We sell radio-controlled toys and make them in our own works, with a tool room and hand-assembly benches; motors and electronics are bought in.
We want a foam flying wing quadcopter: it looks like a small jet, stands on wheels, and hovers and steers on four rotors.

1. Volume: 60,000 a year, for several years.
2. Size: ready to fly, it must fit a tray 450 mm wide, 250 mm long and 80 mm high.
3. Flying mass: no more than 125 g.
4. Power: it uses the pack that our USB charger and spares range already serve. This is 3.7 V, 750 mAh, 42 x 25 x 8.5 mm and 17.5 g, with AWG 20 leads and an XT30 plug. The customer changes it without tools.
5. Endurance: 0.12 h (7 minutes) of hover on one charge, at 19 W.
6. It must still climb with the pack half spent.
7. Control: our 2.4 GHz handset, out to 100 m. It holds its height when the stick is released.
8. Knocks: it will fly into walls at 2 m/s. No rotor tip may touch a flat wall, and the body must spring back.
9. Ground: it rolls freely on a hard floor and takes landings at 1 m/s without damage. Use is outdoors in dry weather.
10. Lights: red light at the tail, so that the pilot can tell which way it points at dusk.
11. Repair: our service bench must reach every motor and the electronics with one screwdriver.
12. Cost: no more than 12 US dollars at the factory door, with pack, without handset and charger.

# The design

Positions are in mm from the floor under the middle of the four rotors: x aft, y sideways, z up.

**What the brief asks of the aircraft**

1. I budget 110 g, under the 125 g limit. That is 1.08 N, or 0.27 N a rotor in hover. A 1 m/s landing brings ½ × 0.110 × 1² = 0.055 J; a wall at 2 m/s brings 0.22 J.

**Fitting four rotors into a swept wing**

2. The rotors stand in a diamond, 57 mm from the centre: two on the centre line, two at the wing roots. Neighbours are 80.6 mm apart. The obvious alternative is a square with two rotors abreast in front. At the same spacing their axes lie only 29.5 mm from the leading edge, and a duct needs 33 mm. In the diamond the nearest axis is 44.7 mm from it, which leaves a wall about 12 mm thick.
3. Steering is by rotor speed alone. Elevons would need servos and do nothing in hover.
4. Propellers of 61 mm turn in ducts of 32.6 mm radius at blade height, so the tip gap is 2.1 mm. The duct walls rise past the blades all round, so a flat wall meets the ABS nose piece or the edge of the wing first.
5. The pack lies under the belly, its centre 1 mm behind the rotors' middle. In the nose, at x = -100, it would move the centre of mass by 17.5 × 101 / 110 = 16 mm. The front rotor would then carry 1.08 × (0.25 + 16/114) = 0.42 N, more than it can give.

**Lift at this price**

6. The motors are coreless brushed cans, 8.5 x 20 mm, with the propeller pressed straight on the 1 mm shaft. Brushless motors would last longer, but each needs a three-phase driver; the cost aim rules them out. Gears would add parts and mass.
7. Hover takes about 1.8 A a motor, against 2.2 A rated. At 0.77 mN m/A that is 1.4 mN m. Full throttle is estimated at 2.5 A and 0.40 N on a full pack, and 0.35 N on a half-spent one: 1.48 and 1.30 times the weight. As 2.5 A is above the rating, each motor has a current shunt, and the controller is to limit it to 2.6 A for 3 s and 2.2 A after that.
8. The can goes into its pod from below, and a ring at the top takes the thrust. Four ribs, 8.35 mm across at their swell, grip the 8.5 mm can. A snapped cap closes the pod. Two sleeves in the motor are the only rotor bearings.

**A soft body on a stiff frame**

9. The wing is solid EPP bead foam at 30 g/l, about 12 g. Its plan area is some 290 cm², so two skins of 0.5 mm plastic sheet would weigh about 30 g. EPS is as light but crushes for good.
10. Motors held in foam would tilt under load and upset the gyroscope. One ABS chassis therefore ties the four pods to the flight board. Its arms are channels 7 mm wide and 5 high with 1 mm walls. Thrust of 0.40 N on a 33 mm lever gives 0.4 × 33 × 3.2 / 35 = 1.2 MPa.
11. Two posts rise from the chassis through the foam to an ABS spine along the hump. Two screws clamp the wing between them, and chassis seats squeeze the foam by 0.4 mm. The spine also carries the front guard. A glued cage covers the rear rotor.

**Wheels, and what happens when they are not enough**

12. Three acetal wheels of 12 mm give a wheelbase of 145 mm and a track of 100 mm. The main legs stand on outriggers of the chassis; the nose leg is screwed to a boom that runs on from the front pod, and to the nose piece.
13. An outrigger reaches 33 mm beyond the hull. Taken as a cantilever (I = 35 mm⁴, E = 2,300 MPa), it has 6.7 N/mm. Four skids on the battery bay stand 1.5 mm off the floor and, in a level landing, cap a leg's load at about 10 N. I size each leg for 30 N, as a landing on one main wheel can bring 27 N; on the axle's two seats that is 30 / (2 × 1.5 × 1.4) = 7 MPa.

**Battery, board and wires**

14. The pack has 0.4 to 0.6 mm of play a side in its bay. A hinged door with a finger latch closes it.
15. The 30 x 42 mm board sits in a belly recess. It carries the motion sensor, a barometer for holding height, the radio and the motor switches. A copper wire stands under the hump, bent over at its tip; 31 mm of it, a quarter wave at 2.4 GHz, is above the board.
16. Each motor pair runs in its arm's channel to a keyed 3 A plug under the board. The XT30 socket (15 A) sees 4 × 2.5 = 10 A at full throttle. The tail light's pair runs in a groove under the wing, with a loop that lets the wing lift off.

**Making**

- Wing: bead foam fused in a shut aluminium mould. Ducts have 3° of draft.
- Chassis, cages, nose piece, cover, caps, door and legs: ABS, injection moulded; 60,000 a year carries the moulds. Only the cover, door and legs need slides.
- Propellers PP, wheels acetal, tail lens red PC: injection moulded.
- Flight board and tail light board: FR4. Antenna: bent wire. Two foam pads: die cut.
- Bought: motors, pack, connectors, switch, five identical knurled pins, and fourteen screws of one size, 1.7 x 6.

**Assembly and service**

1. Solder sockets, switch and antenna to the board, stick on the barometer pad, and screw the board to the chassis.
2. Push the motors in from below, snap the caps on, and plug the motors in.
3. Lay the switch cap on its lever. Fit the main legs, then the nose leg, each with its wheel pinned.
4. Stick the battery pad into the belly cover and screw the cover on. Press the propellers on.
5. Glue tail light, lens, cages and nose piece to the wing. Plug the light in, lower the wing, and drive two spine and two nose screws.
6. Plug the pack in, lay it in, and pin the door.

Taking out the four wing screws frees the wing; four more free the belly cover, behind which the motors unplug.

**Check against the brief**

- Volume: every shaped plastic or foam piece is moulded or die cut, which suits 60,000 a year. Mould cavities, cycle times and bench hours for it are still to be worked out.
- Size: met, 400 x 223 x 71 mm in a tray of 450 x 250 x 80.
- Mass: not shown. The 110 g budgeted, against 125 g, leave out the finger guards and stronger arms; these must be worked out, and the whole weighed.
- Pack, changed without tools: met; it has at least 0.4 mm of play a side, and latch and plug open by hand.
- Hover at 19 W: expected only if the aircraft comes out near 100 g. At 110 g it is 19 × 1.1^1.5 = 22 W, a miss. It must come down to 100 g, guards and stronger arms included, and get a more efficient propeller, still to be found, to make up for the thrust that the guards cost.
- 0.12 h: to be tested. 22 W × 0.12 h = 2.6 Wh out of 2.78 Wh leaves almost nothing, so hover must first come down to 19 W, which takes 2.3 Wh.
- Climb on a half-spent pack: to be tested; 1.30 times the weight is a thin margin, and the guards will narrow it. The lower mass and the better propeller must win that back.
- Radio range and height hold: to be tested.
- Outdoor use in dry weather: not shown; flights in wind must prove that the pilot can hold it in place.
- Rotor tips against a wall: met, by the ducts; the tips stay 44.7 − 30.5 = 14.2 mm inside the leading edge. Springing back at 2 m/s, and whether the foam then gives by the 2.1 mm tip gap: to be tested.
- Rolling: met; each wheel has 0.2 mm of play on its pin and at least 0.6 mm in its fork, and the skids clear the floor by 1.5 mm. Landing at 1 m/s: missed on paper, to be tested. With a rigid root an outrigger reaches 45 MPa, about all that ABS bears, at 2.2 mm. Skids 2.5 mm off the floor would ground too late; at 1.5 mm they hold it to 45 × 1.5 / 2.2 = 31 MPa in a level landing. The two outriggers have then taken 6.7 × 1.5² = 15 N mm, and the skids stop the other 40 hard; a level drop must show that skids, door latch and pod caps bear it. A banked landing on one main wheel bypasses them. At worst its outrigger takes all 55 N mm: √(2 × 55 × 6.7) = 27 N, or 27 × 33 × 3.2 / 35 = 81 MPa. Rolling level eases that, by how much a banked drop must show. A landing on the nose wheel alone bypasses the skids too. The front arm, a cantilever of 58 mm, has 1.24 N/mm: √(2 × 55 × 1.24) = 11.7 N, or 11.7 × 58 × 3.2 / 35 = 62 MPa, so the foam nose must share that load. That arm needs a stronger section and the outriggers wider ones, still to be worked out, which adds mass.
- Tail light: four red LEDs under a red lens; whether they show its heading at dusk is to be tested.
- One screwdriver: met for the motors and the flight board; missed for the tail light board, which is glued in under its lens. Screws into the rear cage must replace that glue, and the bosses for them are still to be worked out.
- Cost: not costed; a priced parts list, with moulds and labour, must show 12 dollars or less before release. Brushed motors, direct drive and one screw size serve it.

Weak spots: the side ducts are open above and all four are open below, so a finger can reach a blade. Every duct needs guards above and below that stop a child's finger, which the two cages don't; their mass and lost thrust must be worked out. Motor protection depends on firmware still to be written. It must stop all four when one is blocked, and pass a test with a held rotor. If a rotor stops, the aircraft falls. The firmware must therefore cap its height; drop tests must show from what height the fall does no harm.

To the buyer: the model that follows doesn't yet have the finger guards, the stronger front arm and outriggers, or the tail light's screws. These, the firmware, the hover power and the unproven cost hold up its release.

design.py (build123d, millimetres) builds the pieces and their assembly, and ends with product, the parts list, where each made piece names the folder of its shop programs. Its other words: bodies: what moves as one, the first standing still; joins: how the copies of a body hold; joints: a tree, each at 0 in the pose drawn; after: joints that move first; holds_by: the pair that keeps a setting, or hand, or load; lifted: off the floor for this move; stops: copies that meet at the end of a range; rolls: how it runs on the floor; cables: drawn only; order: each copy with the way it comes from, and how far; show: about six seconds of the product at work; along: threaded on before the wire is fixed; limbs: a latch, tab or flap that bends as part of its piece; yearly: how many are made in a year; spec: the ratings, loads, sizes and flows of such a product; drives: what moves each axis; balances: it walks, flies, swims or balances. Part 1 of 2:

FILE: design.py
"""Foam flying wing quadcopter. x toward the tail, y toward the right wing, origin on the floor under the rotor diamond."""

import math
from functools import cache

from build123d import *


# Rotor diamond
ARM = 57  # centre to each rotor axis
ROTORS = {"front": 180, "left": 270, "rear": 0, "right": 90}  # bearing of each arm
BLADE_ANGLE = {"front": 69, "left": 150, "rear": 11, "right": 30}
CLOCKWISE, ANTICLOCKWISE = ("front", "rear"), ("left", "right")
DUCT_R, DUCT_Z, DUCT_DRAFT = 33, 51, 3  # radius of a duct at that height

# Skin: one row for each station from the centre line outward and on past the tip; heights at even steps along the row
STATION = 26
CHORDS = [(-124, 114), (-103, 112), (-77, 108), (-52, 102), (-28, 94), (-6, 88), (14, 88), (35, 90), (56, 93), (76, 98)]
UPPER = [
    (42.5, 47, 50, 56, 60, 59.5, 57.5, 52.5, 50),
    (41.5, 46.5, 51.5, 59, 60, 57, 54.5, 51.5, 48),
    (41.5, 49, 55.5, 57.5, 56.5, 53.5, 51, 46.5, 43.5),
    (42.5, 48.5, 53, 53.5, 53.5, 52, 50, 47, 44.5),
    (42.5, 46.5, 50, 51.5, 51.5, 51, 50, 48.5, 47),
    (42.5, 45.5, 48.5, 50, 50.5, 50.5, 50, 49.5, 48.5),
    (42.5, 45, 47, 49, 49.5, 49.5, 49.5, 49, 49),
    (42, 44, 46, 47.5, 48.5, 49, 49, 49, 49),
    (41.5, 42.5, 44, 45, 46, 46.5, 47, 47.5, 47.5),
    (41, 41.5, 42, 42.5, 43, 43.5, 44, 44.5, 45),
]
LOWER = [  # between the edges and the duct walls
    (38, 37, 31, 27, 28, 36, 45),
    (39.5, 37, 29.5, 27.5, 29.5, 37.5, 42.5),
    (40.5, 36.5, 31, 29.5, 32, 37.5, 40.5),
    (41, 37.5, 33, 32.5, 37.5, 41.5, 42.5),
    (40.5, 38, 35.5, 36.5, 41, 44, 45.5),
    (40, 39, 38.5, 39, 41.5, 44.5, 46),
    (39.5, 39.5, 39.5, 40.5, 42, 44.5, 46),
    (39, 39, 39.5, 40.5, 41.5, 43.5, 45),
    (37.5, 38.5, 39.5, 41, 42, 43, 44),
    (37, 38, 39.5, 41, 42, 43, 44),
]
REACH = 140  # the lower surface runs on level to here, fore and aft
HUMP_FROM, HUMP_STEP, HUMP_HALF = -104, 16, 26
HUMP = [(42, 20), (50, 20), (57.5, 23), (64, 24), (67.5, 23), (69, 17.5), (69, 15), (67.5, 12.5), (65, 11), (62, 9), (58.5, 9), (52, 9)]  # crest, drop to the side
DECK = [(45, 28), (48, 38), (57, 51), (75, 50), (88, 41), (88, 28)]  # raised deck beside the rear cage
DECK_TOP, DECK_SLOPE, DECK_FLANK = (58, 40, 54.5), (7, 4), 35
SKY = 90  # above everything

# Wing
PLAN = [(-118, 0, 4), (-20.5, 105, 300), (55.5, 198.5, 3), (71, 200.5, 40), (85.5, 197.5, 3), (61, 80, 12), (74, 67, 25), (100, 54.5, 5), (100, 46.5, 4), (83.5, 42, 0), (85, 34, 6), (95, 21, 25), (107.5, 0, 8)]  # x, y, corner radius
PLAN_Z, EDGE_DRAFT, EDGE_R = 42, 3, 1.2
GROOVE_W, GROOVE_DEEP = 1.3, 0.8
PANEL = [(45, 64.5), (7, 104), (60.5, 191), (76, 191)]
PANEL_LINES = [[(24, 131.5), (53.5, 99.5)], [(40, 158), (61.5, 132)], [(54, 180.5), (69, 161.5)]]
EDGE_LINES = [[(-52, 73.5), (-27, 68)], [(-21, 108), (0, 88)]]
VENT_LINE, VENT_LINE_STEP, VENT_LINE_W, VENT_LINE_DEEP = [(-18.5, 91), (-15.5, 93.5)], (-1, 1.2), 0.6, 0.3  # three slits behind each leading edge
HUMP_LINE, HUMP_LINE_W = [(-15, 10), (19, 10)], 2.2
BELLY_Z = 28.5  # flat that seats on the chassis
ARCH_W, ARCH_Z, ARCH_R = 30, 38.5, 5  # tunnel from the front duct to the rear one
FOAM_DRAFT, BOARD_PLAY = 1, 0.6
CHAMBER, ANTENNA_PRESS = (21, 36), 0.5  # its roof presses on the antenna and keeps it from ringing
POST_SLOT = 4.7  # the rear post stands in a slot that is open to its duct
LIGHT_WAY, LIGHT_GROOVE = [(23.8, -12), (23.8, -22), (31, -30.5), (43, -38.5), (57, -41.5), (70, -39.5), (79, -31.5)], 2.5  # for the tail light's wires
LIGHT_WAY_Z = (29.5, 29.7, 29.8, 31.5, 34.2, 37.1, 39.5)  # of the wires in it

# Cages and nose piece
SEAM, PLAY, GAP = 0.1, 0.2, 0.3  # at a seat; where one moulding slides in another; between pieces that only the foam locates
CAGE_T, SPINE_T, RIB_W, TONGUE_T = 1.4, 2, 1.2, 1.2
OPENING_R = 33.3
GATE_ROOM = 4  # round what is left of a gate
SPINE_W, SPINE_FROM, SPINE_TO = 9, -88, 24
SPINE_SCREWS = {-18: 66, 19.5: 63}  # x, and the height of the post's top
CUP_D, CUP_BORE, CUP_FLOOR = 5.6, 3.6, 1.2
FRONT_TONGUE = [(-95, 3.5), (-86, 3.5)]
FRONT_RIM_R, FRONT_RIM_FROM = 36.5, -69
FRONT_RIBS = (-67, -55, -42)
RIM_BLOCK, RIM_BLOCK_T = [(-35.5, 25.5), (-33, 29), (-29.5, 25), (-32, 22.5)], 3
REAR_RIM_R, REAR_RINGS, REAR_RING_X = 35.2, (27.5, 12.5), 58
HORN = [(46, 32.5), (47, 36.5), (54, 38), (57.3, 44), (58.7, 44), (62, 38), (71, 35.5), (76, 31), (74, 29.5), (65, 33), (52, 33.5)]
REAR_BLOCK, REAR_BLOCK_T = [(41.5, 29.8), (40, 33), (45, 36), (46.5, 32)], 2.6
PEG, PEG_D, PEG_L = (58, 39.5), 2, 4
REAR_SPOKES = (50, 128)
TAIL_SPOKE = [(90, 7.5), (96, 9)]
REAR_SPINE = [(SPINE_TO, SPINE_W / 2), (34, 2.6), (60, 2), (90, 2.2), (100, 3)]
KEEL, KEEL_DEEP = (26, 89), 2.2  # rib under the rear cage's spine
REAR_TONGUE = [(15.5, 4), (21, 4.4), (22, 6.5), (26, 6.5)]
NOSE_T, NOSE_SEAT = 1.2, 38.5
NOSE_EDGE = [(-76, 56, 0), (-70, 48, 0), (-66, 40.5, 12), (-58, FRONT_RIM_R, 0)]  # rear edge of the nose piece
SKIRT_RISE = [(-92, NOSE_SEAT), (-60, 41)]
NOSE_SCREW = (-102, 8.8)

# Tail light
TAIL_BAND, TAIL_SHELF = [(80, 30.5), (91.5, 19), (102, 0)], 50
LENS_W, LENS_H, LENS_T = 6.2, 3.2, 1
STRIP_W, STRIP_HOLE, STRIP_T = 3.6, 0.6, 0.8
STRIP_PADS = (0, 1.8)  # from the left end, along the band
STRIP_LEDS = (9, 29)  # to each side of the tip, along the band

# Screws: pan head tapping screws 1.7 x 6
SCREW_D, SCREW_L, HEAD_D, HEAD_H = 1.7, 6, 3.2, 1.4
PILOT_D, PILOT_DEEP, CLEAR_D, BOSS_D = 1.4, 6, 2, 3.8

# Motors: coreless 8.5 x 20 with a 1 mm shaft
CAN_D, CAN_L, CAN_TOP = 8.5, 20, 39
SHAFT_D, SHAFT_OUT, BEARING_D = 1, 5, 3

# Plugs of motors and tail light: Molex Pico-EZmate, two poles, pressed in square to the board
LEAD_D, LEAD_PITCH = 0.6, 1.2  # AWG 28
SOCKET, SOCKET_OFF, SOCKET_FLOOR = (4.5, 4.2, 1.4), 0.27, 0.3  # its middle from its place on the board
PLUG, PLUG_END, PLUG_GRIP = (3.4, 3.2, 1.1), 2.1, 0.08  # where the wires leave; its friction lock

# Propellers
HUB_D, HUB_FROM, HUB_TO = 4.4, 40, 47.5
HUB_BORE, HUB_FLATS = 1.1, 0.8  # three flats in the bore grip the 1 mm shaft
BLADE_Z, BLADE_PITCH, ROOT_SLOPE = 44, 22, 0.55  # pitch in mm a turn
BLADE = [(1, 3), (5, 4), (9, 6), (13, 7.2), (17, 7.6), (21, 7.4), (25, 6.6), (28, 5.4), (30.5, 3)]  # radius, width
BLADE_EDGE, BLADE_T, CAMBER = 0.45, 0.95, 0.45  # the edges are as thin as the mould fills

WALL, DRAFT = 1, 1
FRAME_TOP, FRAME_FOOT = 26, 21
HULL, HULL_R = 48, 4
FOREDECK = [(-20, 15.3), (-37, 15.3), (-45, 4)]
ARM_W = 7  # of the arms and the outriggers
CREST, CREST_TOP, CREST_RUN = (2.7, 1.2), 28.3, (30, 50)  # ribs on the side and rear arms: off centre and thickness; height; where they run out
GUSSET = (13, 31.5, 1.3)  # across the foot of each post: half width, top, thickness
SQUEEZE = 0.4  # of the foam, by the seats under it
STRUT, STRUT_WALL, STRUT_R, STRUT_FLOOR, STRUT_TOP = (7.6, 10), 1.7, 1.5, 26.8, 35  # carries a main leg's load up into the wing
POD_D, POD_BORE, LIP_T, POD_SLOT, SLOT_DRAFT = 10.9, 8.6, 1.1, 3, 2.1
POD_CORE, POD_EYE = 8.2, 4.4  # the slots end on this cone, which leaves a ring that ties the fingers' tips; the hole in that ring
POD_SEAT, POD_RIB, POD_GRIP = 8.35, 0.55, (27, 31.5, 33.5, 38)  # across the ribs' swell; their width; where it starts, is full and ends
COVER_SCREW, COVER_HOLE = 20, 2.2
COVER_SCREWS = [(x, y) for x in (-COVER_SCREW, COVER_SCREW) for y in (-COVER_SCREW, COVER_SCREW)]
POST_D, POST_CORE = 3.8, (2.2, 20)
WINDOW, SWITCH_WINDOW = (10, 12.5), (-9.1, 16.3, 10.2, 5.6)  # four under the plugs: off centre, size; x, y, length, width
WIRE_NOTCH = (20, 4, 1.4)  # in one web of each arm: from the centre, length, height
BOOM_END, BOOM_TIP_W, BOOM_SCREW = -90, 5.2, -85.3  # the front arm runs on to the nose leg
BOOM_KNEE, BOOM_CHIN = -81, 26  # ahead of the knee its back is level, and its rim rises to the chin

# Pod caps
CAP_FOOT, CAP_BORE, CAP_GAP, CAP_NOTCH = 15.2, 8.7, 7.4, 3.8
HOOK_IN, HOOK_W, HOOK_FOOT, BARB, BARB_H, BARB_PLAY = 5.55, 2.6, 5.6, 0.6, 1.5, 0.25

# Flight board
BOARD, BOARD_Z, BOARD_T, BOARD_SCALLOP = (30, 42), 29, 1, 38  # scalloped round the side ducts
BOARD_SCREWS = [(-12, -18.3), (12, -18.3), (12, 18.3)]
MOTOR_SOCKET, LIGHT_AT = (8.5, -7), (0, -16)  # under the board, along and across each arm; on top of it
WIRE_HOLE, POWER_HOLE = 0.8, 1.8
ANTENNA_AT, ANTENNA_D, ANTENNA_BEND = (6, 15), 0.6, 2
ANTENNA_FOOT, ANTENNA_UP, ANTENNA_OUT = 1.5, 25, 7  # a quarter wave at 2.4 GHz
BAROMETER_AT, BARO_PAD, PAD_R = (0, 16), (5, 5, 3), 1
SWITCH_AT, SWITCH_BODY, LEVER, SWITCH_TRAVEL = (-8.7, 16.3), (8.6, 4.4, 4.7), (2, 2, 2), 2
SWITCH_PINS, SWITCH_LEGS = (-2, 0, 2), (-4.1, 4.1)
SLIDER, KNOB, KNOB_AT, KNOB_ROOM = (9.4, 8.4, 1.2), (3.6, 2.2, 3.8), (-1.1, 4.3), (0.6, 0.45)  # the knob from the lever, and its room in the slot

# Battery: a finished pack, size 852540, whose leads end in an Amass XT30 plug
CELL, CELL_AT, GUARD_L = (42, 25, 8.5), (-20, 3.5, 10), 2
POWER_AT, POWER_PITCH, POWER_PIN, POWER_TAIL = (9.3, -13.3), 5, 2, (1.6, 2.5)
POWER_BODY, POWER_KEY, POWER_NOSE, POWER_GRIP = (10.2, 5.2, 10.7), 1.4, (8.8, 3.8, 5.5), 7.5
POWER_LEAD_D, POWER_LEAD_Z, POWER_LOOP = 1.8, (13.9, 12), 5.6  # AWG 20

# Battery bay and its door
ROOF, BAY_FLOOR, SKID_Z = FRAME_FOOT - WALL, CELL_AT[2], 1.5
BAY_FRONT, BAY_BACK, BAY_HALF, BAY_WALL, BAY_DRAFT = -27, 22.5, 16.5, 1.4, 0.6
SKIDS, SKID_RAMP = ((-25, -20), (15, 21)), 3  # from and to
SKID_RIBS, SKID_RIB = (-22.7, 17.2), (4.4, 3)  # they brace the skids: where; how far they stand out at the roof and at the foot
FINGER_NOTCH = (2, 12, 17.5)  # beside the battery's plug: from, to, top
FENCE_Y, FENCE_T, FENCE_Z, FENCES, CELL_STOPS = -10, 1.1, 13, ((-16, 1), (17, 23)), (4, 12)  # between the cell and its leads; ahead of the cell
CELL_PAD = (20, 14, 2)  # squeezed by a quarter
HINGE_X, LUG_R, LUG_Y, KNUCKLE_R = -31, 2.5, 10.8, 2.2
DOOR_FROM, DOOR_TO, DOOR_OPEN = -27.4, 24.8, 183
DOOR_RIM = (1.1, 3.5)  # thickness of plate, rim and ribs; their depth
DOOR_VENT, DOOR_VENT_PITCH = (16, 2), 22  # two in each of the three fields between its ribs
LATCH_Z = BAY_FLOOR - DOOR_RIM[1] - SEAM  # top of the barb
LATCH_W, LATCH_LEAN, LATCH_FOOT, LATCH_BARB, LATCH_RAMP, LATCH_OPEN = 12, 2.2, 3.8, 0.8, 30, 5
LATCH_ROOM, LATCH_STOP_GAP, LATCH_STOP_Y = 2.6, 1, 4.6  # from the latch's root to the wall behind it, and to that wall's two ribs; these off centre

# Landing gear
WHEEL_D, TYRE_W, RIM_D, WHEEL_HUB, SPOKE = 12, 3.2, 8.8, (3.8, 4.2), (1.1, 1.6)
AXLE_D, AXLE_L, AXLE_SEAT, WHEEL_BORE = 1.5, 8, 1.48, 1.7
KNURL_L, KNURL_TEETH, KNURL_D = 1.3, 10, 1.6
FORK_GAP, FORK_R, FORK_TOP = 4.8, 2.4, 13.2
NOSE_AXLE, MAIN_AXLE = -103, (42, 50)
MAIN_LEG_TOP = (6, 8.4)
COLUMN = [(NOSE_SEAT, -11.5, 6.5, 5.5), (27, -10.5, 6.2, 5.2), (FORK_TOP, -4, 5.4, 4.15)]  # height, front, back, half width
COLUMN_T, FLANGE_T, EAR_T = 1.3, 2, 1.2
FLANGE = [(-4, 4.5, 0), (-1.5, 12.2, 2.5), (12.5, 11, 3), (12.5, 2.6, 1), (20.2, 2.4, 2)]  # from the axle; its tail is screwed to the boom
COLLAR = (6.2, 4.2, 0.6)  # round each screw, pressed into the foam: outside, inside, height
LOOP, LOOP_WINDOW, LOOP_T = [(3.5, NOSE_SEAT), (15, NOSE_SEAT), (14.2, 11), (3.5, FORK_TOP + 1)], (10, 23, 5.8, 13), 1.8  # the web over the window, on which the boom bears
LEG_GROOVES, LEG_PORT = (-5.5, -3.5), (30, 2.8, 4)

LOW = (Align.CENTER, Align.CENTER, Align.MIN)


def tan(degrees):
    return math.tan(math.radians(degrees))


def along_arm(name, out, across=0, z=0):
    """A point so far out along a rotor's arm."""
    angle = math.radians(ROTORS[name])
    return (round(out * math.cos(angle) - across * math.sin(angle), 3), round(out * math.sin(angle) + across * math.cos(angle), 3), z)


def along_band(run):
    """A point so far along the tail band from its left end, and the band's bearing there."""
    points = both(TAIL_BAND)[::-1]
    for a, b in zip(points, points[1:]):
        if run <= math.dist(a, b):
            share = run / math.dist(a, b)
            return a[0] + (b[0] - a[0]) * share, a[1] + (b[1] - a[1]) * share, math.degrees(math.atan2(b[1] - a[1], b[0] - a[0]))
        run -= math.dist(a, b)


def both(points):
    """Points of the right side, and their twins on the left."""
    return [*points, *((x, -y, *rest) for x, y, *rest in reversed(points) if y)]


def sides(lines):
    """Each outline of the right side, and its twin."""
    return [[(x, side * y) for x, y in line] for line in lines for side in (1, -1)]


def patch(points):
    """A polygon that faces up, whichever way its points run."""
    area = sum(a[0] * b[1] - b[0] * a[1] for a, b in zip(points, [*points[1:], points[0]]))
    return Face(Wire.make_polygon(points if area > 0 else points[::-1]))


def rounded(corners, radius=0):
    """A polygon with round corners; a corner's third number is a radius of its own."""
    with BuildSketch() as outline:
        add(patch([c[:2] for c in corners]))
        for x, y, *own in corners:
            if size := own[0] if own else radius:
                fillet(outline.vertices().sort_by_distance((x, y, 0))[0], size)
    return outline.sketch


def strokes(lines, width):
    """Round-ended strips along lines of points."""
    with BuildSketch() as strips:
        for line in lines:
            for a, b in zip(line, line[1:]):
                with Locations(((a[0] + b[0]) / 2, (a[1] + b[1]) / 2)):
                    SlotCenterToCenter(math.dist(a, b), width, rotation=math.degrees(math.atan2(b[1] - a[1], b[0] - a[0])))
    return strips.sketch


def ring(x, inner, outer):
    with BuildSketch() as band:
        with Locations((x, 0)):
            Circle(outer)
            Circle(inner, mode=Mode.SUBTRACT)
    return band.sketch


def prism(outline, start=20, end=SKY, taper=0):
    """A body over an outline, from one height to another; it narrows by the taper on the way."""
    with BuildPart() as body:
        with BuildSketch(Plane.XY.offset(start)):
            add(outline)
        extrude(amount=end - start)
        if taper:
            draft([face for face in faces() if abs(face.normal_at().Z) < 0.5], Plane.XY.offset(start), taper if end > start else -taper)
    return body.part


def block(x, y, length, width, start, end, taper=0, radius=0):
    """A drafted box that has its length and width at the height start."""
    with BuildSketch() as outline:
        with Locations((x, y)):
            RectangleRounded(length, width, radius) if radius else Rectangle(length, width)
    return prism(outline.sketch, start, end, taper)


def pin(x, y, d, start, end, taper=0):
    """A drafted round that has its diameter at the height start."""
    radii = (d / 2, d / 2 - abs(end - start) * tan(taper))[:: 1 if end > start else -1]
    with BuildPart() as body:
        with Locations((x, y, min(start, end))):
            Cone(*radii, abs(end - start), align=LOW) if taper else Cylinder(d / 2, abs(end - start), align=LOW)
    return body.part


def pilot(x, y, mouth, way):
    """The cored hole for a tapping screw; way is 1 if it runs up from its mouth, -1 if down."""
    return pin(x, y, PILOT_D, mouth, mouth + way * PILOT_DEEP, DRAFT * 0.6)


def sideways(outline, half):
    """An outline in x and z, drawn out to both sides."""
    with BuildPart() as body:
        with BuildSketch(Plane.XZ):
            add(outline)
        extrude(amount=half, both=True)
    return body.part


# The skin, from which wing, nose piece and cages are cut


def rib_section(points, reach=None):
    """A section that stands on the floor and is topped by a smooth line through the points."""
    first, last = Vector(points[0]), Vector(points[-1])
    left, right = ([Vector(-reach, first.Y, first.Z)], [Vector(reach, last.Y, last.Z)]) if reach else ([], [])
    a, b = [*left, first][0], [last, *right][-1]
    corners = [last, *right, Vector(b.X, b.Y, 0), Vector(a.X, a.Y, 0), *left, first]
    top = Edge.make_spline([Vector(p) for p in points], parameters=list(range(len(points))))
    return Face(Wire([top, *(Edge.make_line(p, q) for p, q in zip(corners, corners[1:]))]))


def under_rows(rows, reach=None):
    """All that lies under a surface lofted from tip to tip."""
    sections = []
    for k in range(1 - len(rows), len(rows)):
        (x0, x1), heights = CHORDS[abs(k)], rows[abs(k)]
        sections.append(rib_section([(x0 + (x1 - x0) * i / (len(heights) - 1), k * STATION, z) for i, z in enumerate(heights)], reach))
    with BuildPart() as body:
        loft(sections)
    return body.part


@cache
def under_wing():
    """All that lies under the lower skin, with its flats for the chassis and the nose leg."""
    with BuildPart() as body:
        add(under_rows(LOWER, REACH))
        add(block(0, 0, 3 * HULL, 3 * HULL, 10, BELLY_Z))
        add(block(-105, 0, 42, 42, 30, NOSE_SEAT, 20))
    return body.part


@cache
def upper_skin():
    """All that lies under the upper skin: hump, wing and the two decks."""
    with BuildPart() as body:
        loft([rib_section([(HUMP_FROM + k * HUMP_STEP, y, crest - drop * (y / HUMP_HALF) ** 2) for y in (-HUMP_HALF, 0, HUMP_HALF)]) for k, (crest, drop) in enumerate(HUMP)])
        add(under_rows(UPPER))
        deck = Pos(DECK_TOP) * Rot(-DECK_SLOPE[1], DECK_SLOPE[0], 0) * Pos(-DECK_TOP[0], -DECK_TOP[1]) * prism(patch(DECK), -6, 0, DECK_FLANK)
        add([deck, deck.mirror(Plane.XZ)])
    return body.part


def skin(lift=0):
    return Pos(0, 0, lift) * upper_skin()


def edge_wall(outline, grow=0):
    """The drafted body inside an outline that is given at PLAN_Z."""
    low, high = 22, 72
    with BuildSketch() as foot:
        add(outline)
        offset(amount=grow + (PLAN_Z - low) * tan(EDGE_DRAFT), kind=Kind.INTERSECTION)
    return prism(foot.sketch, low, high, EDGE_DRAFT)


def nose_wedge(grow=0):
    """The V of the leading edges at the nose."""
    return edge_wall(rounded(both([PLAN[0], (*PLAN[1][:2], 0)])), grow)


def nose_plan(grow=0):
    """What the nose piece covers, seen from above."""
    with BuildSketch() as plan:
        add(rounded(both([(-REACH, NOSE_EDGE[0][1], 0), *NOSE_EDGE])))
        if grow:
            offset(amount=grow, kind=Kind.INTERSECTION)
    return plan.sketch


def top_edges(body):
    """The edges round the upper skin of a body that is cut from it."""
    return body.faces().filter_by(GeomType.BSPLINE).sort_by(SortBy.AREA)[-1].outer_wire().edges()


def duct(name, grow=0):
    return pin(*along_arm(name, ARM)[:2], 2 * (DUCT_R + grow + (SKY - DUCT_Z) * tan(DUCT_DRAFT)), SKY, 15, DUCT_DRAFT)


def tail_band(width):
    with BuildSketch() as band:
        with BuildLine():
            FilletPolyline(*both(TAIL_BAND), radius=LENS_W)
            offset(amount=width / 2)
        make_face()
    return band.sketch


def tongue(points, grow=0):
    """The outline of a cage's tongue."""
    with BuildSketch() as outline:
        add(patch(both(points)))
        if grow:
            offset(amount=grow, kind=Kind.INTERSECTION)
    return outline.sketch


# Wing


@cache
def wing_body():
    """The wing with all that is sunk into it from above; it runs on below the lower skin."""
    end_x, end_y = TAIL_BAND[0]
    behind_band = patch([*both(TAIL_BAND)[::-1], (end_x + 8, end_y + 4), (REACH, 0), (end_x + 8, -end_y - 4)])
    with BuildPart() as wing:
        add(skin())
        add(edge_wall(rounded(both(PLAN))), mode=Mode.INTERSECT)
        fillet([edge for edge in top_edges(wing.part) if abs(edge.center().Y) > ARM], EDGE_R)
        grooves = strokes(sides([[*PANEL, PANEL[0]], *PANEL_LINES, *EDGE_LINES]), GROOVE_W) + strokes(sides([HUMP_LINE]), HUMP_LINE_W)
        add(prism(grooves) - skin(-GROOVE_DEEP), mode=Mode.SUBTRACT)
        slits = [[(x + k * VENT_LINE_STEP[0], y + k * VENT_LINE_STEP[1]) for x, y in VENT_LINE] for k in range(3)]
        add(prism(strokes(sides(slits), VENT_LINE_W)) - skin(-VENT_LINE_DEEP), mode=Mode.SUBTRACT)
        add([duct(name) for name in ROTORS], mode=Mode.SUBTRACT)
        add(prism(nose_plan(2 * SEAM)) - nose_wedge(-NOSE_T - SEAM), mode=Mode.SUBTRACT)  # room for the nose piece's skirt
        add(prism(tail_band(LENS_W + 4 * SEAM) + behind_band, TAIL_SHELF), mode=Mode.SUBTRACT)  # shelf for the tail light
        gates = strokes([[(points[0][0], 0), (points[1][0], 0)] for points in (FRONT_TONGUE, REAR_TONGUE)], GATE_ROOM)
        add(prism(tongue(FRONT_TONGUE, 2 * SEAM) + tongue(REAR_TONGUE, 2 * SEAM) + gates) - skin(-TONGUE_T), mode=Mode.SUBTRACT)
        add([pin(x, 0, CUP_D + 2 * SEAM, top - SEAM, SKY, -FOAM_DRAFT) for x, top in SPINE_SCREWS.items()], mode=Mode.SUBTRACT)
        add(prism(strokes([[(max(SPINE_SCREWS), 0), (ARM, 0)]], POST_SLOT), 30, SKY, -FOAM_DRAFT), mode=Mode.SUBTRACT)
        add([pin(x, y, PEG_D + 2 * SEAM, DECK_TOP[2] - PEG_L - 0.5, SKY, -FOAM_DRAFT) for x, y in both([PEG])], mode=Mode.SUBTRACT)
    return wing.part


@cache
def wing_hollows():
    """All that is sunk into the wing from below."""
    front_post = min(SPINE_SCREWS)
    with BuildPart() as hollows:
        add(prism(strokes([LIGHT_WAY], LIGHT_GROOVE), 27, TAIL_SHELF, FOAM_DRAFT / 2) & Pos(0, 0, LIGHT_GROOVE) * under_wing())
        add(prism(strokes([[along_band(run)[:2] for run in STRIP_PADS]], LIGHT_GROOVE), TAIL_SHELF + 1, 30, -FOAM_DRAFT))  # the light's plug passes here
        add([block(x, y, *(size + PLAY for size in STRUT), FRAME_TOP, STRUT_TOP, FOAM_DRAFT, STRUT_R) for x, y in both([MAIN_AXLE])])
        with BuildSketch(Plane.YZ):
            with Locations((0, 26)):
                Trapezoid(ARCH_W + 2, ARCH_Z - 26, 80, align=(Align.CENTER, Align.MIN))
            fillet(vertices().group_by(Axis.Y)[-1], ARCH_R)
        extrude(amount=ARM - DUCT_R + 8, both=True)
        add(prism(board_plan(BOARD_PLAY), 27, ARCH_Z - 2, FOAM_DRAFT))
        add(block(0, 0, *CHAMBER, 27, BOARD_Z + BOARD_T + ANTENNA_UP + ANTENNA_D / 2 - ANTENNA_PRESS, FOAM_DRAFT, 4))
        add(pin(front_post, 0, POST_D + 0.3, SPINE_SCREWS[front_post] + 1, 30, -DRAFT))
        add([pin(x, y, BOSS_D + 0.6, 30, 55, DRAFT / 2) for x, y in both([NOSE_SCREW])])
    return hollows.part


def make_wing():
    with BuildPart() as wing:
        add(wing_body())
        add(under_wing(), mode=Mode.SUBTRACT)
        add(wing_hollows(), mode=Mode.SUBTRACT)
    return wing.part


# Nose piece, cages and tail light


def front_rim(grow=0):
    with BuildSketch() as rim:
        add(ring(-ARM, OPENING_R - grow, FRONT_RIM_R + grow))
        split(bisect_by=Plane.YZ.offset(FRONT_RIM_FROM - grow))
    return rim.sketch


def under_skirt():
    """All that lies under the lower edge of the nose piece."""
    return sideways(patch([(-REACH, 0), (-REACH, NOSE_SEAT), *SKIRT_RISE, (0, SKIRT_RISE[-1][1]), (0, 0)]), REACH)


def make_nose_piece():
    with BuildSketch() as plan:
        add(nose_plan())
        with Locations((-ARM, 0)):
            Circle(OPENING_R, mode=Mode.SUBTRACT)
        add(front_rim(GAP), mode=Mode.SUBTRACT)
        add(patch(both([(FRONT_TONGUE[0][0], SPINE_W / 2), (SPINE_FROM - GAP, SPINE_W / 2)])))  # stub of the spine
    with BuildPart() as nose:
        add(skin(NOSE_T))
        add(nose_wedge(), mode=Mode.INTERSECT)
        fillet([edge for edge in top_edges(nose.part) if edge.center().X < -ARM], EDGE_R)
        add(prism(plan.sketch), mode=Mode.INTERSECT)
        add((skin() & nose_wedge(-NOSE_T)) - [pin(x, y, BOSS_D, NOSE_SEAT - 1, 55, -DRAFT / 2) for x, y in both([NOSE_SCREW])], mode=Mode.SUBTRACT)
        add(under_skirt(), mode=Mode.SUBTRACT)
        add([pilot(x, y, NOSE_SEAT, 1) for x, y in both([NOSE_SCREW])], mode=Mode.SUBTRACT)
    return nose.part


def spine_bores():
    """The counterbores for the heads of the two spine screws."""
    return [pin(x, 0, CUP_BORE, top + CUP_FLOOR, SKY, -DRAFT) for x, top in SPINE_SCREWS.items()]


def spine_plan():
    return patch(both([(SPINE_FROM, SPINE_W / 2), (SPINE_TO, SPINE_W / 2)]))


def make_front_cage():
    with BuildSketch() as grid:
        with Locations(*[(x, 0) for x in FRONT_RIBS]):
            Rectangle(RIB_W, 2 * FRONT_RIM_R)
        with Locations((-ARM, 0)):
            Circle(OPENING_R + 1, mode=Mode.INTERSECT)
        add(front_rim())
    lip = prism(tongue(FRONT_TONGUE))
    with BuildPart() as cage:
        add(prism(grid.sketch) & skin(CAGE_T))
        add(prism(spine_plan()) & skin(SPINE_T))
        add([prism(rounded(outline, 0.6)) & skin(RIM_BLOCK_T) for outline in sides([RIM_BLOCK])])
        add(lip & skin(-SEAM / 2))
        add(skin() - (lip - skin(-TONGUE_T)) - [pin(x, 0, CUP_D, top, SKY, -DRAFT) for x, top in SPINE_SCREWS.items()], mode=Mode.SUBTRACT)
        add(spine_bores(), mode=Mode.SUBTRACT)
        add([pin(x, 0, CLEAR_D, top - 1, SKY) for x, top in SPINE_SCREWS.items()], mode=Mode.SUBTRACT)
    return cage.part


def rear_grid():
    """Rings, spokes, horns and spine of the rear cage, seen from above."""
    large, small = REAR_RINGS
    with BuildSketch() as grid:
        add(ring(REAR_RING_X, small - RIB_W / 2, small + RIB_W / 2))
        split(bisect_by=Plane.YZ.offset(REAR_RING_X))
        add([ring(REAR_RING_X, large - RIB_W / 2, large + RIB_W / 2), ring(ARM, OPENING_R, REAR_RIM_R)])
        with Locations((REAR_RING_X, 0)):
            Rectangle(RIB_W, 2 * OPENING_R + 2)
        spokes = [[(x + r * math.cos(math.radians(a)), r * math.sin(math.radians(a))) for x, r in ((REAR_RING_X, large + 0.2), (ARM, OPENING_R + 0.8))] for a in REAR_SPOKES]
        add(strokes(sides([*spokes, TAIL_SPOKE]), RIB_W))
        add([patch(outline) for outline in [*sides([HORN]), both(REAR_SPINE)]])
        add(tail_band(LENS_W + 2 * GAP), mode=Mode.SUBTRACT)
        add(patch(both([(0, SPINE_W / 2 + GAP), (SPINE_TO + GAP, SPINE_W / 2 + GAP)])), mode=Mode.SUBTRACT)
    return grid.sketch


def make_rear_cage():
    lip = prism(tongue(REAR_TONGUE))
    with BuildPart() as cage:
        add(prism(rear_grid()) & skin(CAGE_T))
        add([prism(rounded(outline, 0.6)) & skin(REAR_BLOCK_T) for outline in sides([REAR_BLOCK])])
        add(lip & skin(-SEAM / 2))
        pegs = [pin(x, y, PEG_D, DECK_TOP[2] - PEG_L, 60, -DRAFT / 2) for x, y in both([PEG])]
        keel = block(sum(KEEL) / 2, 0, KEEL[1] - KEEL[0], RIB_W, 45, SKY) - skin(-KEEL_DEEP)
        add(keel & skin(SEAM))
        add(skin() - (lip - skin(-TONGUE_T)) - pegs - keel, mode=Mode.SUBTRACT)
        add(pin(max(SPINE_SCREWS), 0, CUP_D + 2 * GAP, 55, SKY), mode=Mode.SUBTRACT)
    return cage.part


def lens_room():
    return prism(tail_band(LENS_W - 2 * LENS_T), -1, LENS_H - LENS_T)


def make_tail_lens():
    with BuildPart() as lens:
        add(prism(tail_band(LENS_W), 0, LENS_H))
        fillet(faces().sort_by(Axis.Z)[-1].edges(), LENS_T)
        add(lens_room(), mode=Mode.SUBTRACT)
    return lens.part


def make_tail_board():
    with BuildPart() as board:
        add(prism(tail_band(STRIP_W), 0, STRIP_T))
        add([pin(*along_band(run)[:2], STRIP_HOLE, 0, STRIP_T) for run in STRIP_PADS], mode=Mode.SUBTRACT)
    return board.part


# Chassis


@cache
def frame_plan():
    with BuildSketch() as plan:
        RectangleRounded(HULL, HULL, HULL_R)
        add(rounded(both([(*FOREDECK[0], 0), (*FOREDECK[1], 3), (*FOREDECK[2], 0)])))
        with PolarLocations(ARM / 2, len(ROTORS)):
            Rectangle(ARM - 4, ARM_W)
        add(strokes(sides([[(COVER_SCREW, COVER_SCREW), MAIN_AXLE]]), ARM_W))
        with Locations(*both([MAIN_AXLE])):
            RectangleRounded(*(size + 2 * WALL + 0.45 for size in MAIN_LEG_TOP), WALL + 0.3)
            SlotOverall(MAIN_LEG_TOP[1] + GATE_ROOM, GATE_ROOM + 0.6, rotation=90)
    return plan.sketch


def frame_room():
    """The hollows under the chassis plate: hull, wire channels and leg sockets. The arms' walls run on through the hull as webs."""
    web = (ARM_W - WALL) / 2
    with BuildSketch() as plan:
        add(frame_plan())
        offset(amount=-WALL, kind=Kind.INTERSECTION)
        with Locations((web, 0), (-web, 0)):
            Rectangle(WALL, HULL, mode=Mode.SUBTRACT)
        with Locations(*both([((FOREDECK[-1][0] + HULL / 2) / 2, web)])):
            Rectangle(HULL / 2 - FOREDECK[-1][0], WALL, mode=Mode.SUBTRACT)
    out, length, height = WIRE_NOTCH
    notches = [Rot(0, 0, bearing) * block(out, -web, length, 2 * WALL, FRAME_FOOT, FRAME_FOOT + height, 3 * DRAFT) for bearing in ROTORS.values()]
    return [*(prism(cell, FRAME_FOOT, FRAME_TOP - WALL, DRAFT) for cell in plan.faces()), *notches]


def boom_plan(wall=0):
    return patch(both([(BOOM_END, BOOM_TIP_W / 2 - wall), (-ARM, ARM_W / 2 - wall)]))


def boom():
    """The beam from the front pod to the nose leg. Its forked end grips the leg's loop, and the leg's flange is screwed on its back."""
    top = NOSE_SEAT - FLANGE_T
    side = [(-ARM, FRAME_FOOT), (-ARM, FRAME_TOP), (-ARM - POD_D / 2, FRAME_TOP), (BOOM_KNEE, top), (BOOM_END, top), (BOOM_END, BOOM_CHIN), (BOOM_KNEE, FRAME_FOOT)]
    fork = sideways(patch([(NOSE_AXLE + x, z) for x, z in LOOP]), ARM_W) & block(BOOM_END, 0, 20, LOOP_T + 2 * PLAY, top, FRAME_FOOT, DRAFT * 0.6)
    return (prism(boom_plan(), FRAME_FOOT, top, DRAFT) & sideways(patch(side), ARM_W)) - fork


def boom_room():
    """The channel under the boom, which steps down under the screw's boss."""
    top, root = NOSE_SEAT - FLANGE_T - WALL, -ARM - POD_D / 2
    side = [(-ARM, FRAME_FOOT), (-ARM, FRAME_TOP - WALL), (root + 0.3, FRAME_TOP - WALL - 0.3), (BOOM_KNEE - 0.3, top), (BOOM_SCREW + 2.1, top), (BOOM_SCREW + 2, top - PILOT_DEEP), (BOOM_SCREW - 1.5, top - PILOT_DEEP), (BOOM_SCREW - 1.9, FRAME_FOOT)]
    return (prism(boom_plan(WALL), FRAME_FOOT, top, DRAFT) & sideways(patch(side), ARM_W)) - pin(-ARM, 0, POD_D, FRAME_FOOT, CAN_TOP, DRAFT / 2)


def pod_core():
    return pin(0, 0, POD_CORE, FRAME_TOP, CAN_TOP + 3, SLOT_DRAFT)


def pod_slots():
    """The four slots that part a pod's wall into fingers."""
    return [block(0, 0, *size, FRAME_TOP, CAN_TOP + 3, -SLOT_DRAFT) - pod_core() for size in ((2 * POD_D, POD_SLOT), (POD_SLOT, 2 * POD_D))]


def pod_bore():
    """The seat for an 8.5 mm can: four ribs in a drafted bore, which guide it at both ends and grip it where the fingers spring."""
    swell = [(d / 2, z) for d, z in zip((CAN_D, POD_SEAT, POD_SEAT, CAN_D), POD_GRIP)]
    rib = sideways(patch([(POD_D / 2 - 0.8, CAN_TOP), (POD_D / 2 - 0.8, FRAME_FOOT + 0.8), (CAN_D / 2, FRAME_FOOT + 2), *swell, (CAN_D / 2, CAN_TOP)]), POD_RIB)
    rib &= block(0, 0, 2 * POD_D, POD_RIB, CAN_TOP, FRAME_FOOT, DRAFT * 0.55)
    with BuildPart() as bore:
        add(pin(0, 0, POD_BORE, CAN_TOP, FRAME_FOOT, -DRAFT * 0.6))
        with PolarLocations(0, 4, 45):
            add(rib, mode=Mode.SUBTRACT)
        add(pin(0, 0, POD_BORE + 0.7, FRAME_FOOT, FRAME_FOOT + 0.5, 30))
    return bore.part


def frame_cores():
    """The blind holes that run up past the plate: the posts' cores and the cover screws' pilots."""
    posts = [pin(x, 0, POST_CORE[0] + 0.4, FRAME_TOP - WALL, FRAME_TOP + POST_CORE[1], DRAFT / 2) for x in SPINE_SCREWS]
    return posts + [pilot(x, y, FRAME_FOOT, 1) for x, y in COVER_SCREWS]


def board_pilots():
    return [pilot(x, y, BOARD_Z, -1) for x, y in BOARD_SCREWS]


def crest(start):
    """The two ribs on an arm that lies along x."""
    (off, thick), (level, end) = CREST, CREST_RUN
    side = patch([(start, FRAME_TOP), (start, CREST_TOP), (level, CREST_TOP), (end, FRAME_TOP)])
    return sideways(side, off + thick / 2) - sideways(side, off - thick / 2)


def gusset(x):
    half, top, thick = GUSSET
    with BuildPart() as plate:
        with BuildSketch(Plane.YZ.offset(x)):
            Polygon((-half, FRAME_TOP), (half, FRAME_TOP), (0, top), align=None)
        extrude(amount=thick, both=True)
        add(block(x, 0, thick, 4 * half, FRAME_TOP, top + 1, DRAFT), mode=Mode.INTERSECT)
    return plate.part


def make_chassis():
    under = FRAME_TOP - WALL
    with BuildPart() as pod:
        add(pin(0, 0, POD_D, FRAME_FOOT, CAN_TOP + LIP_T, DRAFT / 2))
        fillet(faces().sort_by(Axis.Z)[-1].edges(), 0.8)
        add([*pod_slots(), pin(0, 0, POD_EYE, CAN_TOP, CAN_TOP + LIP_T)], mode=Mode.SUBTRACT)
    with BuildPart() as chassis:
        add([prism(frame_plan(), FRAME_FOOT, FRAME_TOP, DRAFT), boom()])
        add([*frame_room(), boom_room(), pilot(BOOM_SCREW, 0, NOSE_SEAT - FLANGE_T, -1)], mode=Mode.SUBTRACT)
        with PolarLocations(ARM, len(ROTORS)):
            add(pod.part)
            add(pod_bore(), mode=Mode.SUBTRACT)
        # Under the plate: bosses for the cover
        add([pin(x, y, BOSS_D, FRAME_FOOT, under, -DRAFT) for x, y in COVER_SCREWS])
        # On the plate: ribs, seats and struts for the wing, bosses for the board, posts for the spine
        with PolarLocations(0, 2, 90):
            add(crest(0))
        add([crest(-CREST[0]), *(gusset(x) for x in SPINE_SCREWS)])
        add([pin(x, y, BOSS_D + 0.6, BELLY_Z + SQUEEZE, FRAME_TOP, -DRAFT) for x, y in COVER_SCREWS])
        for x, y in both([MAIN_AXLE]):
            add(block(x, y, *STRUT, FRAME_TOP, STRUT_TOP, DRAFT, STRUT_R))
            add(block(x, y, *(size - 2 * STRUT_WALL for size in STRUT), STRUT_FLOOR, STRUT_TOP, -DRAFT, STRUT_R), mode=Mode.SUBTRACT)
        add([pin(x, y, BOSS_D, BOARD_Z, FRAME_FOOT + 1, -DRAFT / 2) for x, y in BOARD_SCREWS])
        add([pin(x, 0, POST_D, top, FRAME_TOP, -DRAFT * 0.6) for x, top in SPINE_SCREWS.items()])
        add([pilot(x, 0, top, -1) for x, top in SPINE_SCREWS.items()], mode=Mode.SUBTRACT)
        add(board_pilots() + frame_cores(), mode=Mode.SUBTRACT)
        with GridLocations(2 * WINDOW[0], 2 * WINDOW[0], 2, 2):
            add(block(0, 0, WINDOW[1], WINDOW[1], under, FRAME_TOP, radius=2), mode=Mode.SUBTRACT)
        add(block(*SWITCH_WINDOW, under, FRAME_TOP, radius=0.6), mode=Mode.SUBTRACT)
        add([pin(x, y, CLEAR_D, under, STRUT_FLOOR) for x, y in both([MAIN_AXLE])], mode=Mode.SUBTRACT)
    return chassis.part


def cap_windows():
    """The windows under the two barbs."""
    top = FRAME_TOP + BARB_PLAY
    with BuildPart() as windows:
        for side in (1, -1):
            with BuildSketch(Plane.XY.offset(CAP_FOOT - 1)):
                with Locations((0, side * (HOOK_IN - 0.9))):
                    Rectangle(HOOK_W + 1, 1.8)
            with BuildSketch(Plane.XY.offset(top)):
                with Locations((0, side * (HOOK_IN - 0.12 - 0.5))):
                    Rectangle(HOOK_W + 0.1, 1)
            loft()
    return windows.part


def make_pod_cap():
    """x points along the arm, away from the hull."""
    floor, top = CAP_FOOT + WALL, FRAME_TOP + BARB_PLAY
    with BuildPart() as cap:
        add(pin(0, 0, POD_D + 0.1, floor, FRAME_FOOT, DRAFT))
        add(pin(0, 0, CAP_BORE, floor, FRAME_FOOT, -DRAFT / 2), mode=Mode.SUBTRACT)
        add(block(0, 0, CAP_GAP, 2 * POD_D, floor, FRAME_FOOT, -DRAFT), mode=Mode.SUBTRACT)
        add(block(CAN_D / 2 - 0.4, 0, 1.8, 2 * WALL, floor, CAN_TOP - CAN_L))  # ledge under the can
        add(block(-POD_D / 2, 0, POD_D / 2, CAP_NOTCH, floor, FRAME_FOOT, -DRAFT), mode=Mode.SUBTRACT)  # way out for the leads
        with BuildSketch(Plane.XY.offset(CAP_FOOT)):
            Circle(POD_D / 2 + 0.05)
            RectangleRounded(HOOK_FOOT, 2 * (HOOK_IN + WALL + 0.15), 0.6)
        extrude(amount=WALL)
        fillet(faces().sort_by(Axis.Z)[0].edges(), 0.4)
        with BuildPart(mode=Mode.PRIVATE) as hook:
            with BuildSketch(Plane.YZ):
                add(patch([(HOOK_IN - 0.1, floor), (HOOK_IN + WALL + 0.15, floor), (HOOK_IN + WALL - 0.1, top + BARB_H), (HOOK_IN + 0.1, top + BARB_H), (HOOK_IN - BARB - 0.1, top + 0.4), (HOOK_IN - BARB - 0.1, top), (HOOK_IN - 0.3, top)]))
            extrude(amount=HOOK_FOOT / 2, both=True)
            add(sideways(patch([(x * side, z) for side in (1, -1) for x, z in [(HOOK_FOOT / 2 - 0.6, floor), (HOOK_W / 2 + 0.1, floor + 2.5), (HOOK_W / 2, top + BARB_H)][::side]]), POD_D), mode=Mode.INTERSECT)
        add([hook.part, hook.part.mirror(Plane.XZ)])
        add(cap_windows(), mode=Mode.SUBTRACT)
    return cap.part


# Propellers


def blade_slope(radius):
    return min(BLADE_PITCH / (2 * math.pi * radius), ROOT_SLOPE)


def blade_crown(width):
    return CAMBER * (width / max(size for _, size in BLADE)) ** 2


def make_propeller(spin):
    """spin is 1 for a propeller that turns anticlockwise, seen from above, and -1 for the other hand."""
    with BuildPart() as blade:
        for radius, width in BLADE:
            root = 0.2 if radius < 6 else 0
            rise, edge = spin * blade_slope(radius) * width / 2, BLADE_EDGE / 2 + root
            crown, swell = blade_crown(width), BLADE_T / 2 + root
            with BuildSketch(Plane.YZ.offset(radius)):
                with BuildLine():
                    top = Spline((-width / 2, BLADE_Z - rise + edge), (0, BLADE_Z + crown + swell), (width / 2, BLADE_Z + rise + edge))
                    under = Spline((width / 2, BLADE_Z + rise - edge), (0, BLADE_Z + crown - swell), (-width / 2, BLADE_Z - rise - edge))
                    Line(top @ 1, under @ 0)
                    Line(under @ 1, top @ 0)
                make_face()
        loft()
    with BuildPart() as propeller:
        with BuildSketch(Plane.XZ):
            with BuildLine():
                r = HUB_D / 2
                Polyline((0, HUB_TO), (0, HUB_FROM), (r - 0.5, HUB_FROM), (r, BLADE_Z - 1.5), (r, BLADE_Z + 1.5))
                RadiusArc((r, BLADE_Z + 1.5), (0.8, HUB_TO), -2.6)
                Line((0.8, HUB_TO), (0, HUB_TO))
            make_face()
        revolve(axis=Axis.Z)
        with PolarLocations(0, 2):
            add(blade.part)
        with BuildSketch(Plane.XY.offset(HUB_FROM)):  # press fit on the 1 mm shaft
            Circle(HUB_BORE / 2)
            RegularPolygon(HUB_FLATS / 2, 3, major_radius=False, mode=Mode.INTERSECT)
        extrude(amount=CAN_TOP + SHAFT_OUT - HUB_FROM, mode=Mode.SUBTRACT)
        add(pin(0, 0, HUB_BORE + 0.35, HUB_FROM, HUB_FROM + 0.6, 30), mode=Mode.SUBTRACT)
    return propeller.part


def make_propeller_cw():
    return make_propeller(-1)


def make_propeller_ccw():
    return make_propeller(1)


# Belly cover, battery door and switch cap


def bay_fin(outline, y):
    """A wall that hangs from the belly cover, to an outline in x and z."""
    return sideways(outline, HULL) & block(0, y, 2 * HULL, BAY_WALL, FRAME_FOOT, 0, BAY_DRAFT)


def bay_side(notch=False):
    """A side of the bay: the hinge's cheek, two skids, and on the plug's side a notch for the finger."""
    (a, b), (c, d), (start, end, top), nose, tail = *SKIDS, FINGER_NOTCH, HINGE_X - LUG_R, BAY_BACK + BAY_WALL
    gap = [(start - 1, BAY_FLOOR, 1), (start, top, 2), (end - 1, top, 2)] if notch else []
    skids = [(a, SKID_Z, 2), (b, SKID_Z, 2), (b + SKID_RAMP, BAY_FLOOR, 1), *gap, (c - SKID_RAMP, BAY_FLOOR, 0 if notch else 1), (c, SKID_Z, 2), (d, SKID_Z, 2)]
    return rounded([(nose - PLAY, FRAME_FOOT), (nose, BAY_FLOOR - LUG_R, 2), *skids, (tail - SEAM, BAY_FLOOR), (tail, FRAME_FOOT)])


def skid_rib(x, way):
    side, (top, foot) = BAY_HALF + BAY_WALL / 2, SKID_RIB
    with BuildPart() as rib:
        with BuildSketch(Plane.YZ.offset(x)):
            add(patch([(way * y, z) for y, z in ((side, ROOF), (side + top, ROOF), (side + foot, SKID_Z + WALL), (side, SKID_Z))]))
        extrude(amount=BAY_WALL, both=True)
        add(block(x, 0, BAY_WALL, 2 * HULL, ROOF, 0, BAY_DRAFT), mode=Mode.INTERSECT)
    return rib.part


def latch_x(z):
    """The latch's inner face."""
    return DOOR_TO + PLAY + (z - LATCH_Z) * tan(LATCH_LEAN)


def latch_window():
    """The room over the barb, and its window in the roof."""
    return block(latch_x(LATCH_Z) - LATCH_BARB, 0, 2 * LATCH_BARB, LATCH_W + PLAY, LATCH_Z, FRAME_FOOT, -LATCH_LEAN)


def hinge_bore(d, x, z):
    return sideways(Pos(x, z) * Face(Wire.make_circle(d / 2)), HULL)

def make_belly_cover():
    knob, front, back = [at + off for at, off in zip(SWITCH_AT, KNOB_AT)], BAY_FRONT - BAY_WALL, latch_x(FRAME_FOOT) + WALL + 0.15
    side, cheek, foot, tip = BAY_HALF + BAY_WALL / 2, LATCH_W / 2 + 1.9, latch_x(LATCH_Z), latch_x(LATCH_Z) - LATCH_BARB
    stop, rear = back + LATCH_STOP_GAP, back + LATCH_ROOM + BAY_WALL
    lug = rounded([(HINGE_X - LUG_R - PLAY, FRAME_FOOT), (HINGE_X - LUG_R, BAY_FLOOR - LUG_R, 2.3), (HINGE_X + LUG_R - SEAM, BAY_FLOOR - LUG_R, 2.3), (HINGE_X + LUG_R, BAY_FLOOR), (BAY_FRONT - 0.5, BAY_FLOOR), (BAY_FRONT - 0.5, FRAME_FOOT)])
    ramp = [(tip, LATCH_Z - 0.4), (foot, LATCH_Z - 0.4 - LATCH_BARB / tan(LATCH_RAMP))]
    latch = patch([(latch_x(FRAME_FOOT), FRAME_FOOT), (foot, LATCH_Z), (tip, LATCH_Z), *ramp, (foot, LATCH_FOOT), (foot + WALL - SEAM / 2, LATCH_FOOT), (back, FRAME_FOOT)])
    with BuildPart() as cover:
        with BuildSketch(Plane.XY.offset(ROOF)):
            RectangleRounded(HULL, HULL, HULL_R)
            add([patch(both([(front, side), (0, side)])), patch(both([(0, cheek + BAY_WALL / 2), (rear, cheek + BAY_WALL / 2)]))])
        extrude(amount=WALL)
        # Walls of the bay, lugs of the hinge, and ribs that place the cell
        add([bay_fin(bay_side(), side), bay_fin(bay_side(notch=True), -side), bay_fin(lug, LUG_Y), bay_fin(lug, -LUG_Y)])
        add([skid_rib(x, way) for x in SKID_RIBS for way in (1, -1)])
        add(block(BAY_FRONT - BAY_WALL / 2, 0, BAY_WALL, 2 * side, ROOF, BAY_FLOOR, BAY_DRAFT))
        for way in (1, -1):
            add(block(BAY_BACK + BAY_WALL / 2, way * (cheek + side) / 2, BAY_WALL, side - cheek, ROOF, BAY_FLOOR, BAY_DRAFT))
            add(block((BAY_BACK + rear) / 2, way * cheek, rear - BAY_BACK, BAY_WALL, ROOF, BAY_FLOOR, BAY_DRAFT))
        add([block((start + end) / 2, FENCE_Y, end - start, FENCE_T, ROOF, FENCE_Z, BAY_DRAFT) for start, end in FENCES])
        add([block((BAY_FRONT + CELL_AT[0]) / 2 - 0.4, y, CELL_AT[0] - BAY_FRONT, FENCE_T, ROOF, FENCE_Z, BAY_DRAFT) for y in CELL_STOPS])
        # The latch: a square barb under the door's rim, which lets go only when its foot is pressed aft
        add(sideways(latch, LATCH_W) & block(foot, 0, 10, LATCH_W, FRAME_FOOT, 0, BAY_DRAFT))
        # Behind it: a wall that carries its root, and two ribs that stop it when it is pressed too far
        add(block(rear - BAY_WALL / 2, 0, BAY_WALL, 2 * cheek + BAY_WALL, ROOF, BAY_FLOOR, BAY_DRAFT))
        add([block((stop + rear) / 2, way * LATCH_STOP_Y, rear - stop, BAY_WALL, ROOF, LATCH_FOOT, BAY_DRAFT) for way in (1, -1)])
        add([latch_window(), hinge_bore(AXLE_SEAT, HINGE_X, BAY_FLOOR)], mode=Mode.SUBTRACT)
        add(block(*POWER_AT, *(size + 2 * GAP for size in POWER_BODY[:2]), ROOF, FRAME_FOOT, radius=0.3), mode=Mode.SUBTRACT)
        add(block(*knob, KNOB[0] + SWITCH_TRAVEL + 2 * KNOB_ROOM[0], KNOB[1] + 2 * KNOB_ROOM[1], ROOF, FRAME_FOOT, radius=0.3), mode=Mode.SUBTRACT)
        add([pin(x, y, COVER_HOLE, ROOF, FRAME_FOOT) for x, y in COVER_SCREWS], mode=Mode.SUBTRACT)
    return cover.part


def make_battery_door():
    """The origin lies on the hinge's axis. Its rim and two ribs carry the pack in a hard landing."""
    (rim, deep), half, inner = DOOR_RIM, BAY_HALF - PLAY, LUG_Y + BAY_WALL / 2 + PLAY
    middle, length, field = (DOOR_FROM + DOOR_TO) / 2 - HINGE_X, DOOR_TO - DOOR_FROM, (2 * half - rim) / 3
    with BuildPart() as door:
        add(block(middle, 0, length, 2 * half, 0, -deep, DRAFT, 1.5))
        with BuildSketch(Plane.XZ.offset(inner)):
            Circle(KNUCKLE_R)
            Rectangle(DOOR_FROM - HINGE_X + 2, KNUCKLE_R, align=(Align.MIN, Align.MAX))
        extrude(amount=half - inner)
        mirror(about=Plane.XZ)
        with GridLocations(1, field, 1, 3):
            add(block(middle, 0, length - 2 * rim, field - rim, -rim, -deep, -DRAFT, 0.5), mode=Mode.SUBTRACT)
        add(hinge_bore(WHEEL_BORE, 0, 0), mode=Mode.SUBTRACT)
        with BuildSketch():
            with Locations((middle, 0)), GridLocations(DOOR_VENT_PITCH, field, 2, 3):
                SlotOverall(*DOOR_VENT)
        extrude(amount=-rim, mode=Mode.SUBTRACT)
    return door.part


def make_battery_pad():
    with BuildPart() as pad:
        add(block(0, 0, *CELL_PAD[:2], 0, CELL_PAD[2], radius=PAD_R))
    return pad.part


def make_switch_cap():
    """The origin lies under the switch's lever, on the slider's lower face."""
    top, eye = BOARD_Z - SWITCH_BODY[2] - FRAME_FOOT - 2 * PLAY, [size + PLAY for size in LEVER[:2]]
    with BuildPart() as cap:
        add(block(KNOB_AT[0], SLIDER[1] / 2 - eye[1] / 2 - WALL - SEAM, *SLIDER[:2], 0, SLIDER[2], radius=0.8))
        add(block(0, 0, eye[0] + 2 * WALL, eye[1] + 2 * WALL, SLIDER[2], top, DRAFT, 0.5))
        add(block(0, 0, *eye, WALL - SEAM / 2, top), mode=Mode.SUBTRACT)  # loose on the lever; cover and switch shut the cap in
        add(block(*KNOB_AT, *KNOB[:2], 0, -KNOB[2], 2 * DRAFT, 0.6))
        fillet(faces().sort_by(Axis.Z)[0].edges(), 0.4)
    return cap.part


# Landing gear


def make_wheel():
    with BuildPart() as wheel:
        Cylinder(WHEEL_D / 2, TYRE_W)
        fillet(edges().filter_by(GeomType.CIRCLE), 1.1)
        Cylinder(RIM_D / 2, TYRE_W, mode=Mode.SUBTRACT)
        Cylinder(WHEEL_HUB[0] / 2, WHEEL_HUB[1])
        with PolarLocations((RIM_D + WHEEL_HUB[0]) / 4, 5):
            Box((RIM_D - WHEEL_HUB[0]) / 2 + 0.6, *SPOKE)
        Hole(WHEEL_BORE / 2)
        chamfer(edges().filter_by(GeomType.CIRCLE).filter_by(lambda e: abs(e.radius - WHEEL_BORE / 2) < 0.01), 0.3)
    return wheel.part


def fork_side(corners):
    """A fork seen from the side: from these corners down to the round end at the axle."""
    with BuildSketch() as outline:
        with BuildLine():
            CenterArc((0, WHEEL_D / 2), FORK_R, 190, 160)
            Polyline((FORK_R * math.cos(math.radians(10)), WHEEL_D / 2 - FORK_R * math.sin(math.radians(10))), *corners, (-FORK_R * math.cos(math.radians(10)), WHEEL_D / 2 - FORK_R * math.sin(math.radians(10))))
        make_face()
    return outline.sketch


def fork_slot(top):
    return block(0, 0, 40, FORK_GAP, top, 0, -DRAFT / 2)


def axle_hole(half=AXLE_L):
    """The press seat of a knurled 1.5 mm axle pin."""
    return sideways(Pos(0, WHEEL_D / 2) * Face(Wire.make_circle(AXLE_SEAT / 2)), half)


def make_main_leg():
    top = FRAME_TOP - WALL
    with BuildPart() as leg:
        add(sideways(fork_side([(MAIN_LEG_TOP[0] / 2, top), (-MAIN_LEG_TOP[0] / 2, top)]), MAIN_LEG_TOP[1]))
        add(block(0, 0, 20, MAIN_LEG_TOP[1], top, 0, DRAFT * 0.6), mode=Mode.INTERSECT)
        web = block(0, 0, 1.3, 10, top, FORK_TOP, DRAFT / 2) + pin(0, 0, BOSS_D, top, top - PILOT_DEEP - WALL, DRAFT)
        add(fork_slot(top) - web, mode=Mode.SUBTRACT)
        add(pilot(0, 0, top, -1), mode=Mode.SUBTRACT)
        add(axle_hole(), mode=Mode.SUBTRACT)
    return leg.part


def column(wall=0):
    """The nose leg's column, or with a wall the room inside it."""
    with BuildPart() as body:
        for k, (z, front, back, half) in enumerate(COLUMN):
            front, back, half = front + wall * (1.2 if k else 1), back - wall, half - wall
            with BuildSketch(Plane.XY.offset(z + wall * (k == len(COLUMN) - 1))):
                add(rounded(both([(front, half, half * 0.9), (back, half, half * 0.35)])))
        loft(ruled=True)
    return body.part


def loop_window(half=LOOP_T):
    x, z, length, height = LOOP_WINDOW
    return sideways(rounded([(x + i * length / 2, z + k * height / 2) for i, k in ((-1, -1), (1, -1), (1, 1), (-1, 1))], 0.8), half)


def leg_port(out=2):
    """The oval port in the front of the nose leg."""
    z, width, height = LEG_PORT
    with BuildPart() as port:
        with BuildSketch(Plane.YZ.offset(COLUMN[1][1] + 3)):
            with Locations((0, z)):
                SlotOverall(height, width, rotation=90)
        extrude(amount=-3 - out)
    return port.part
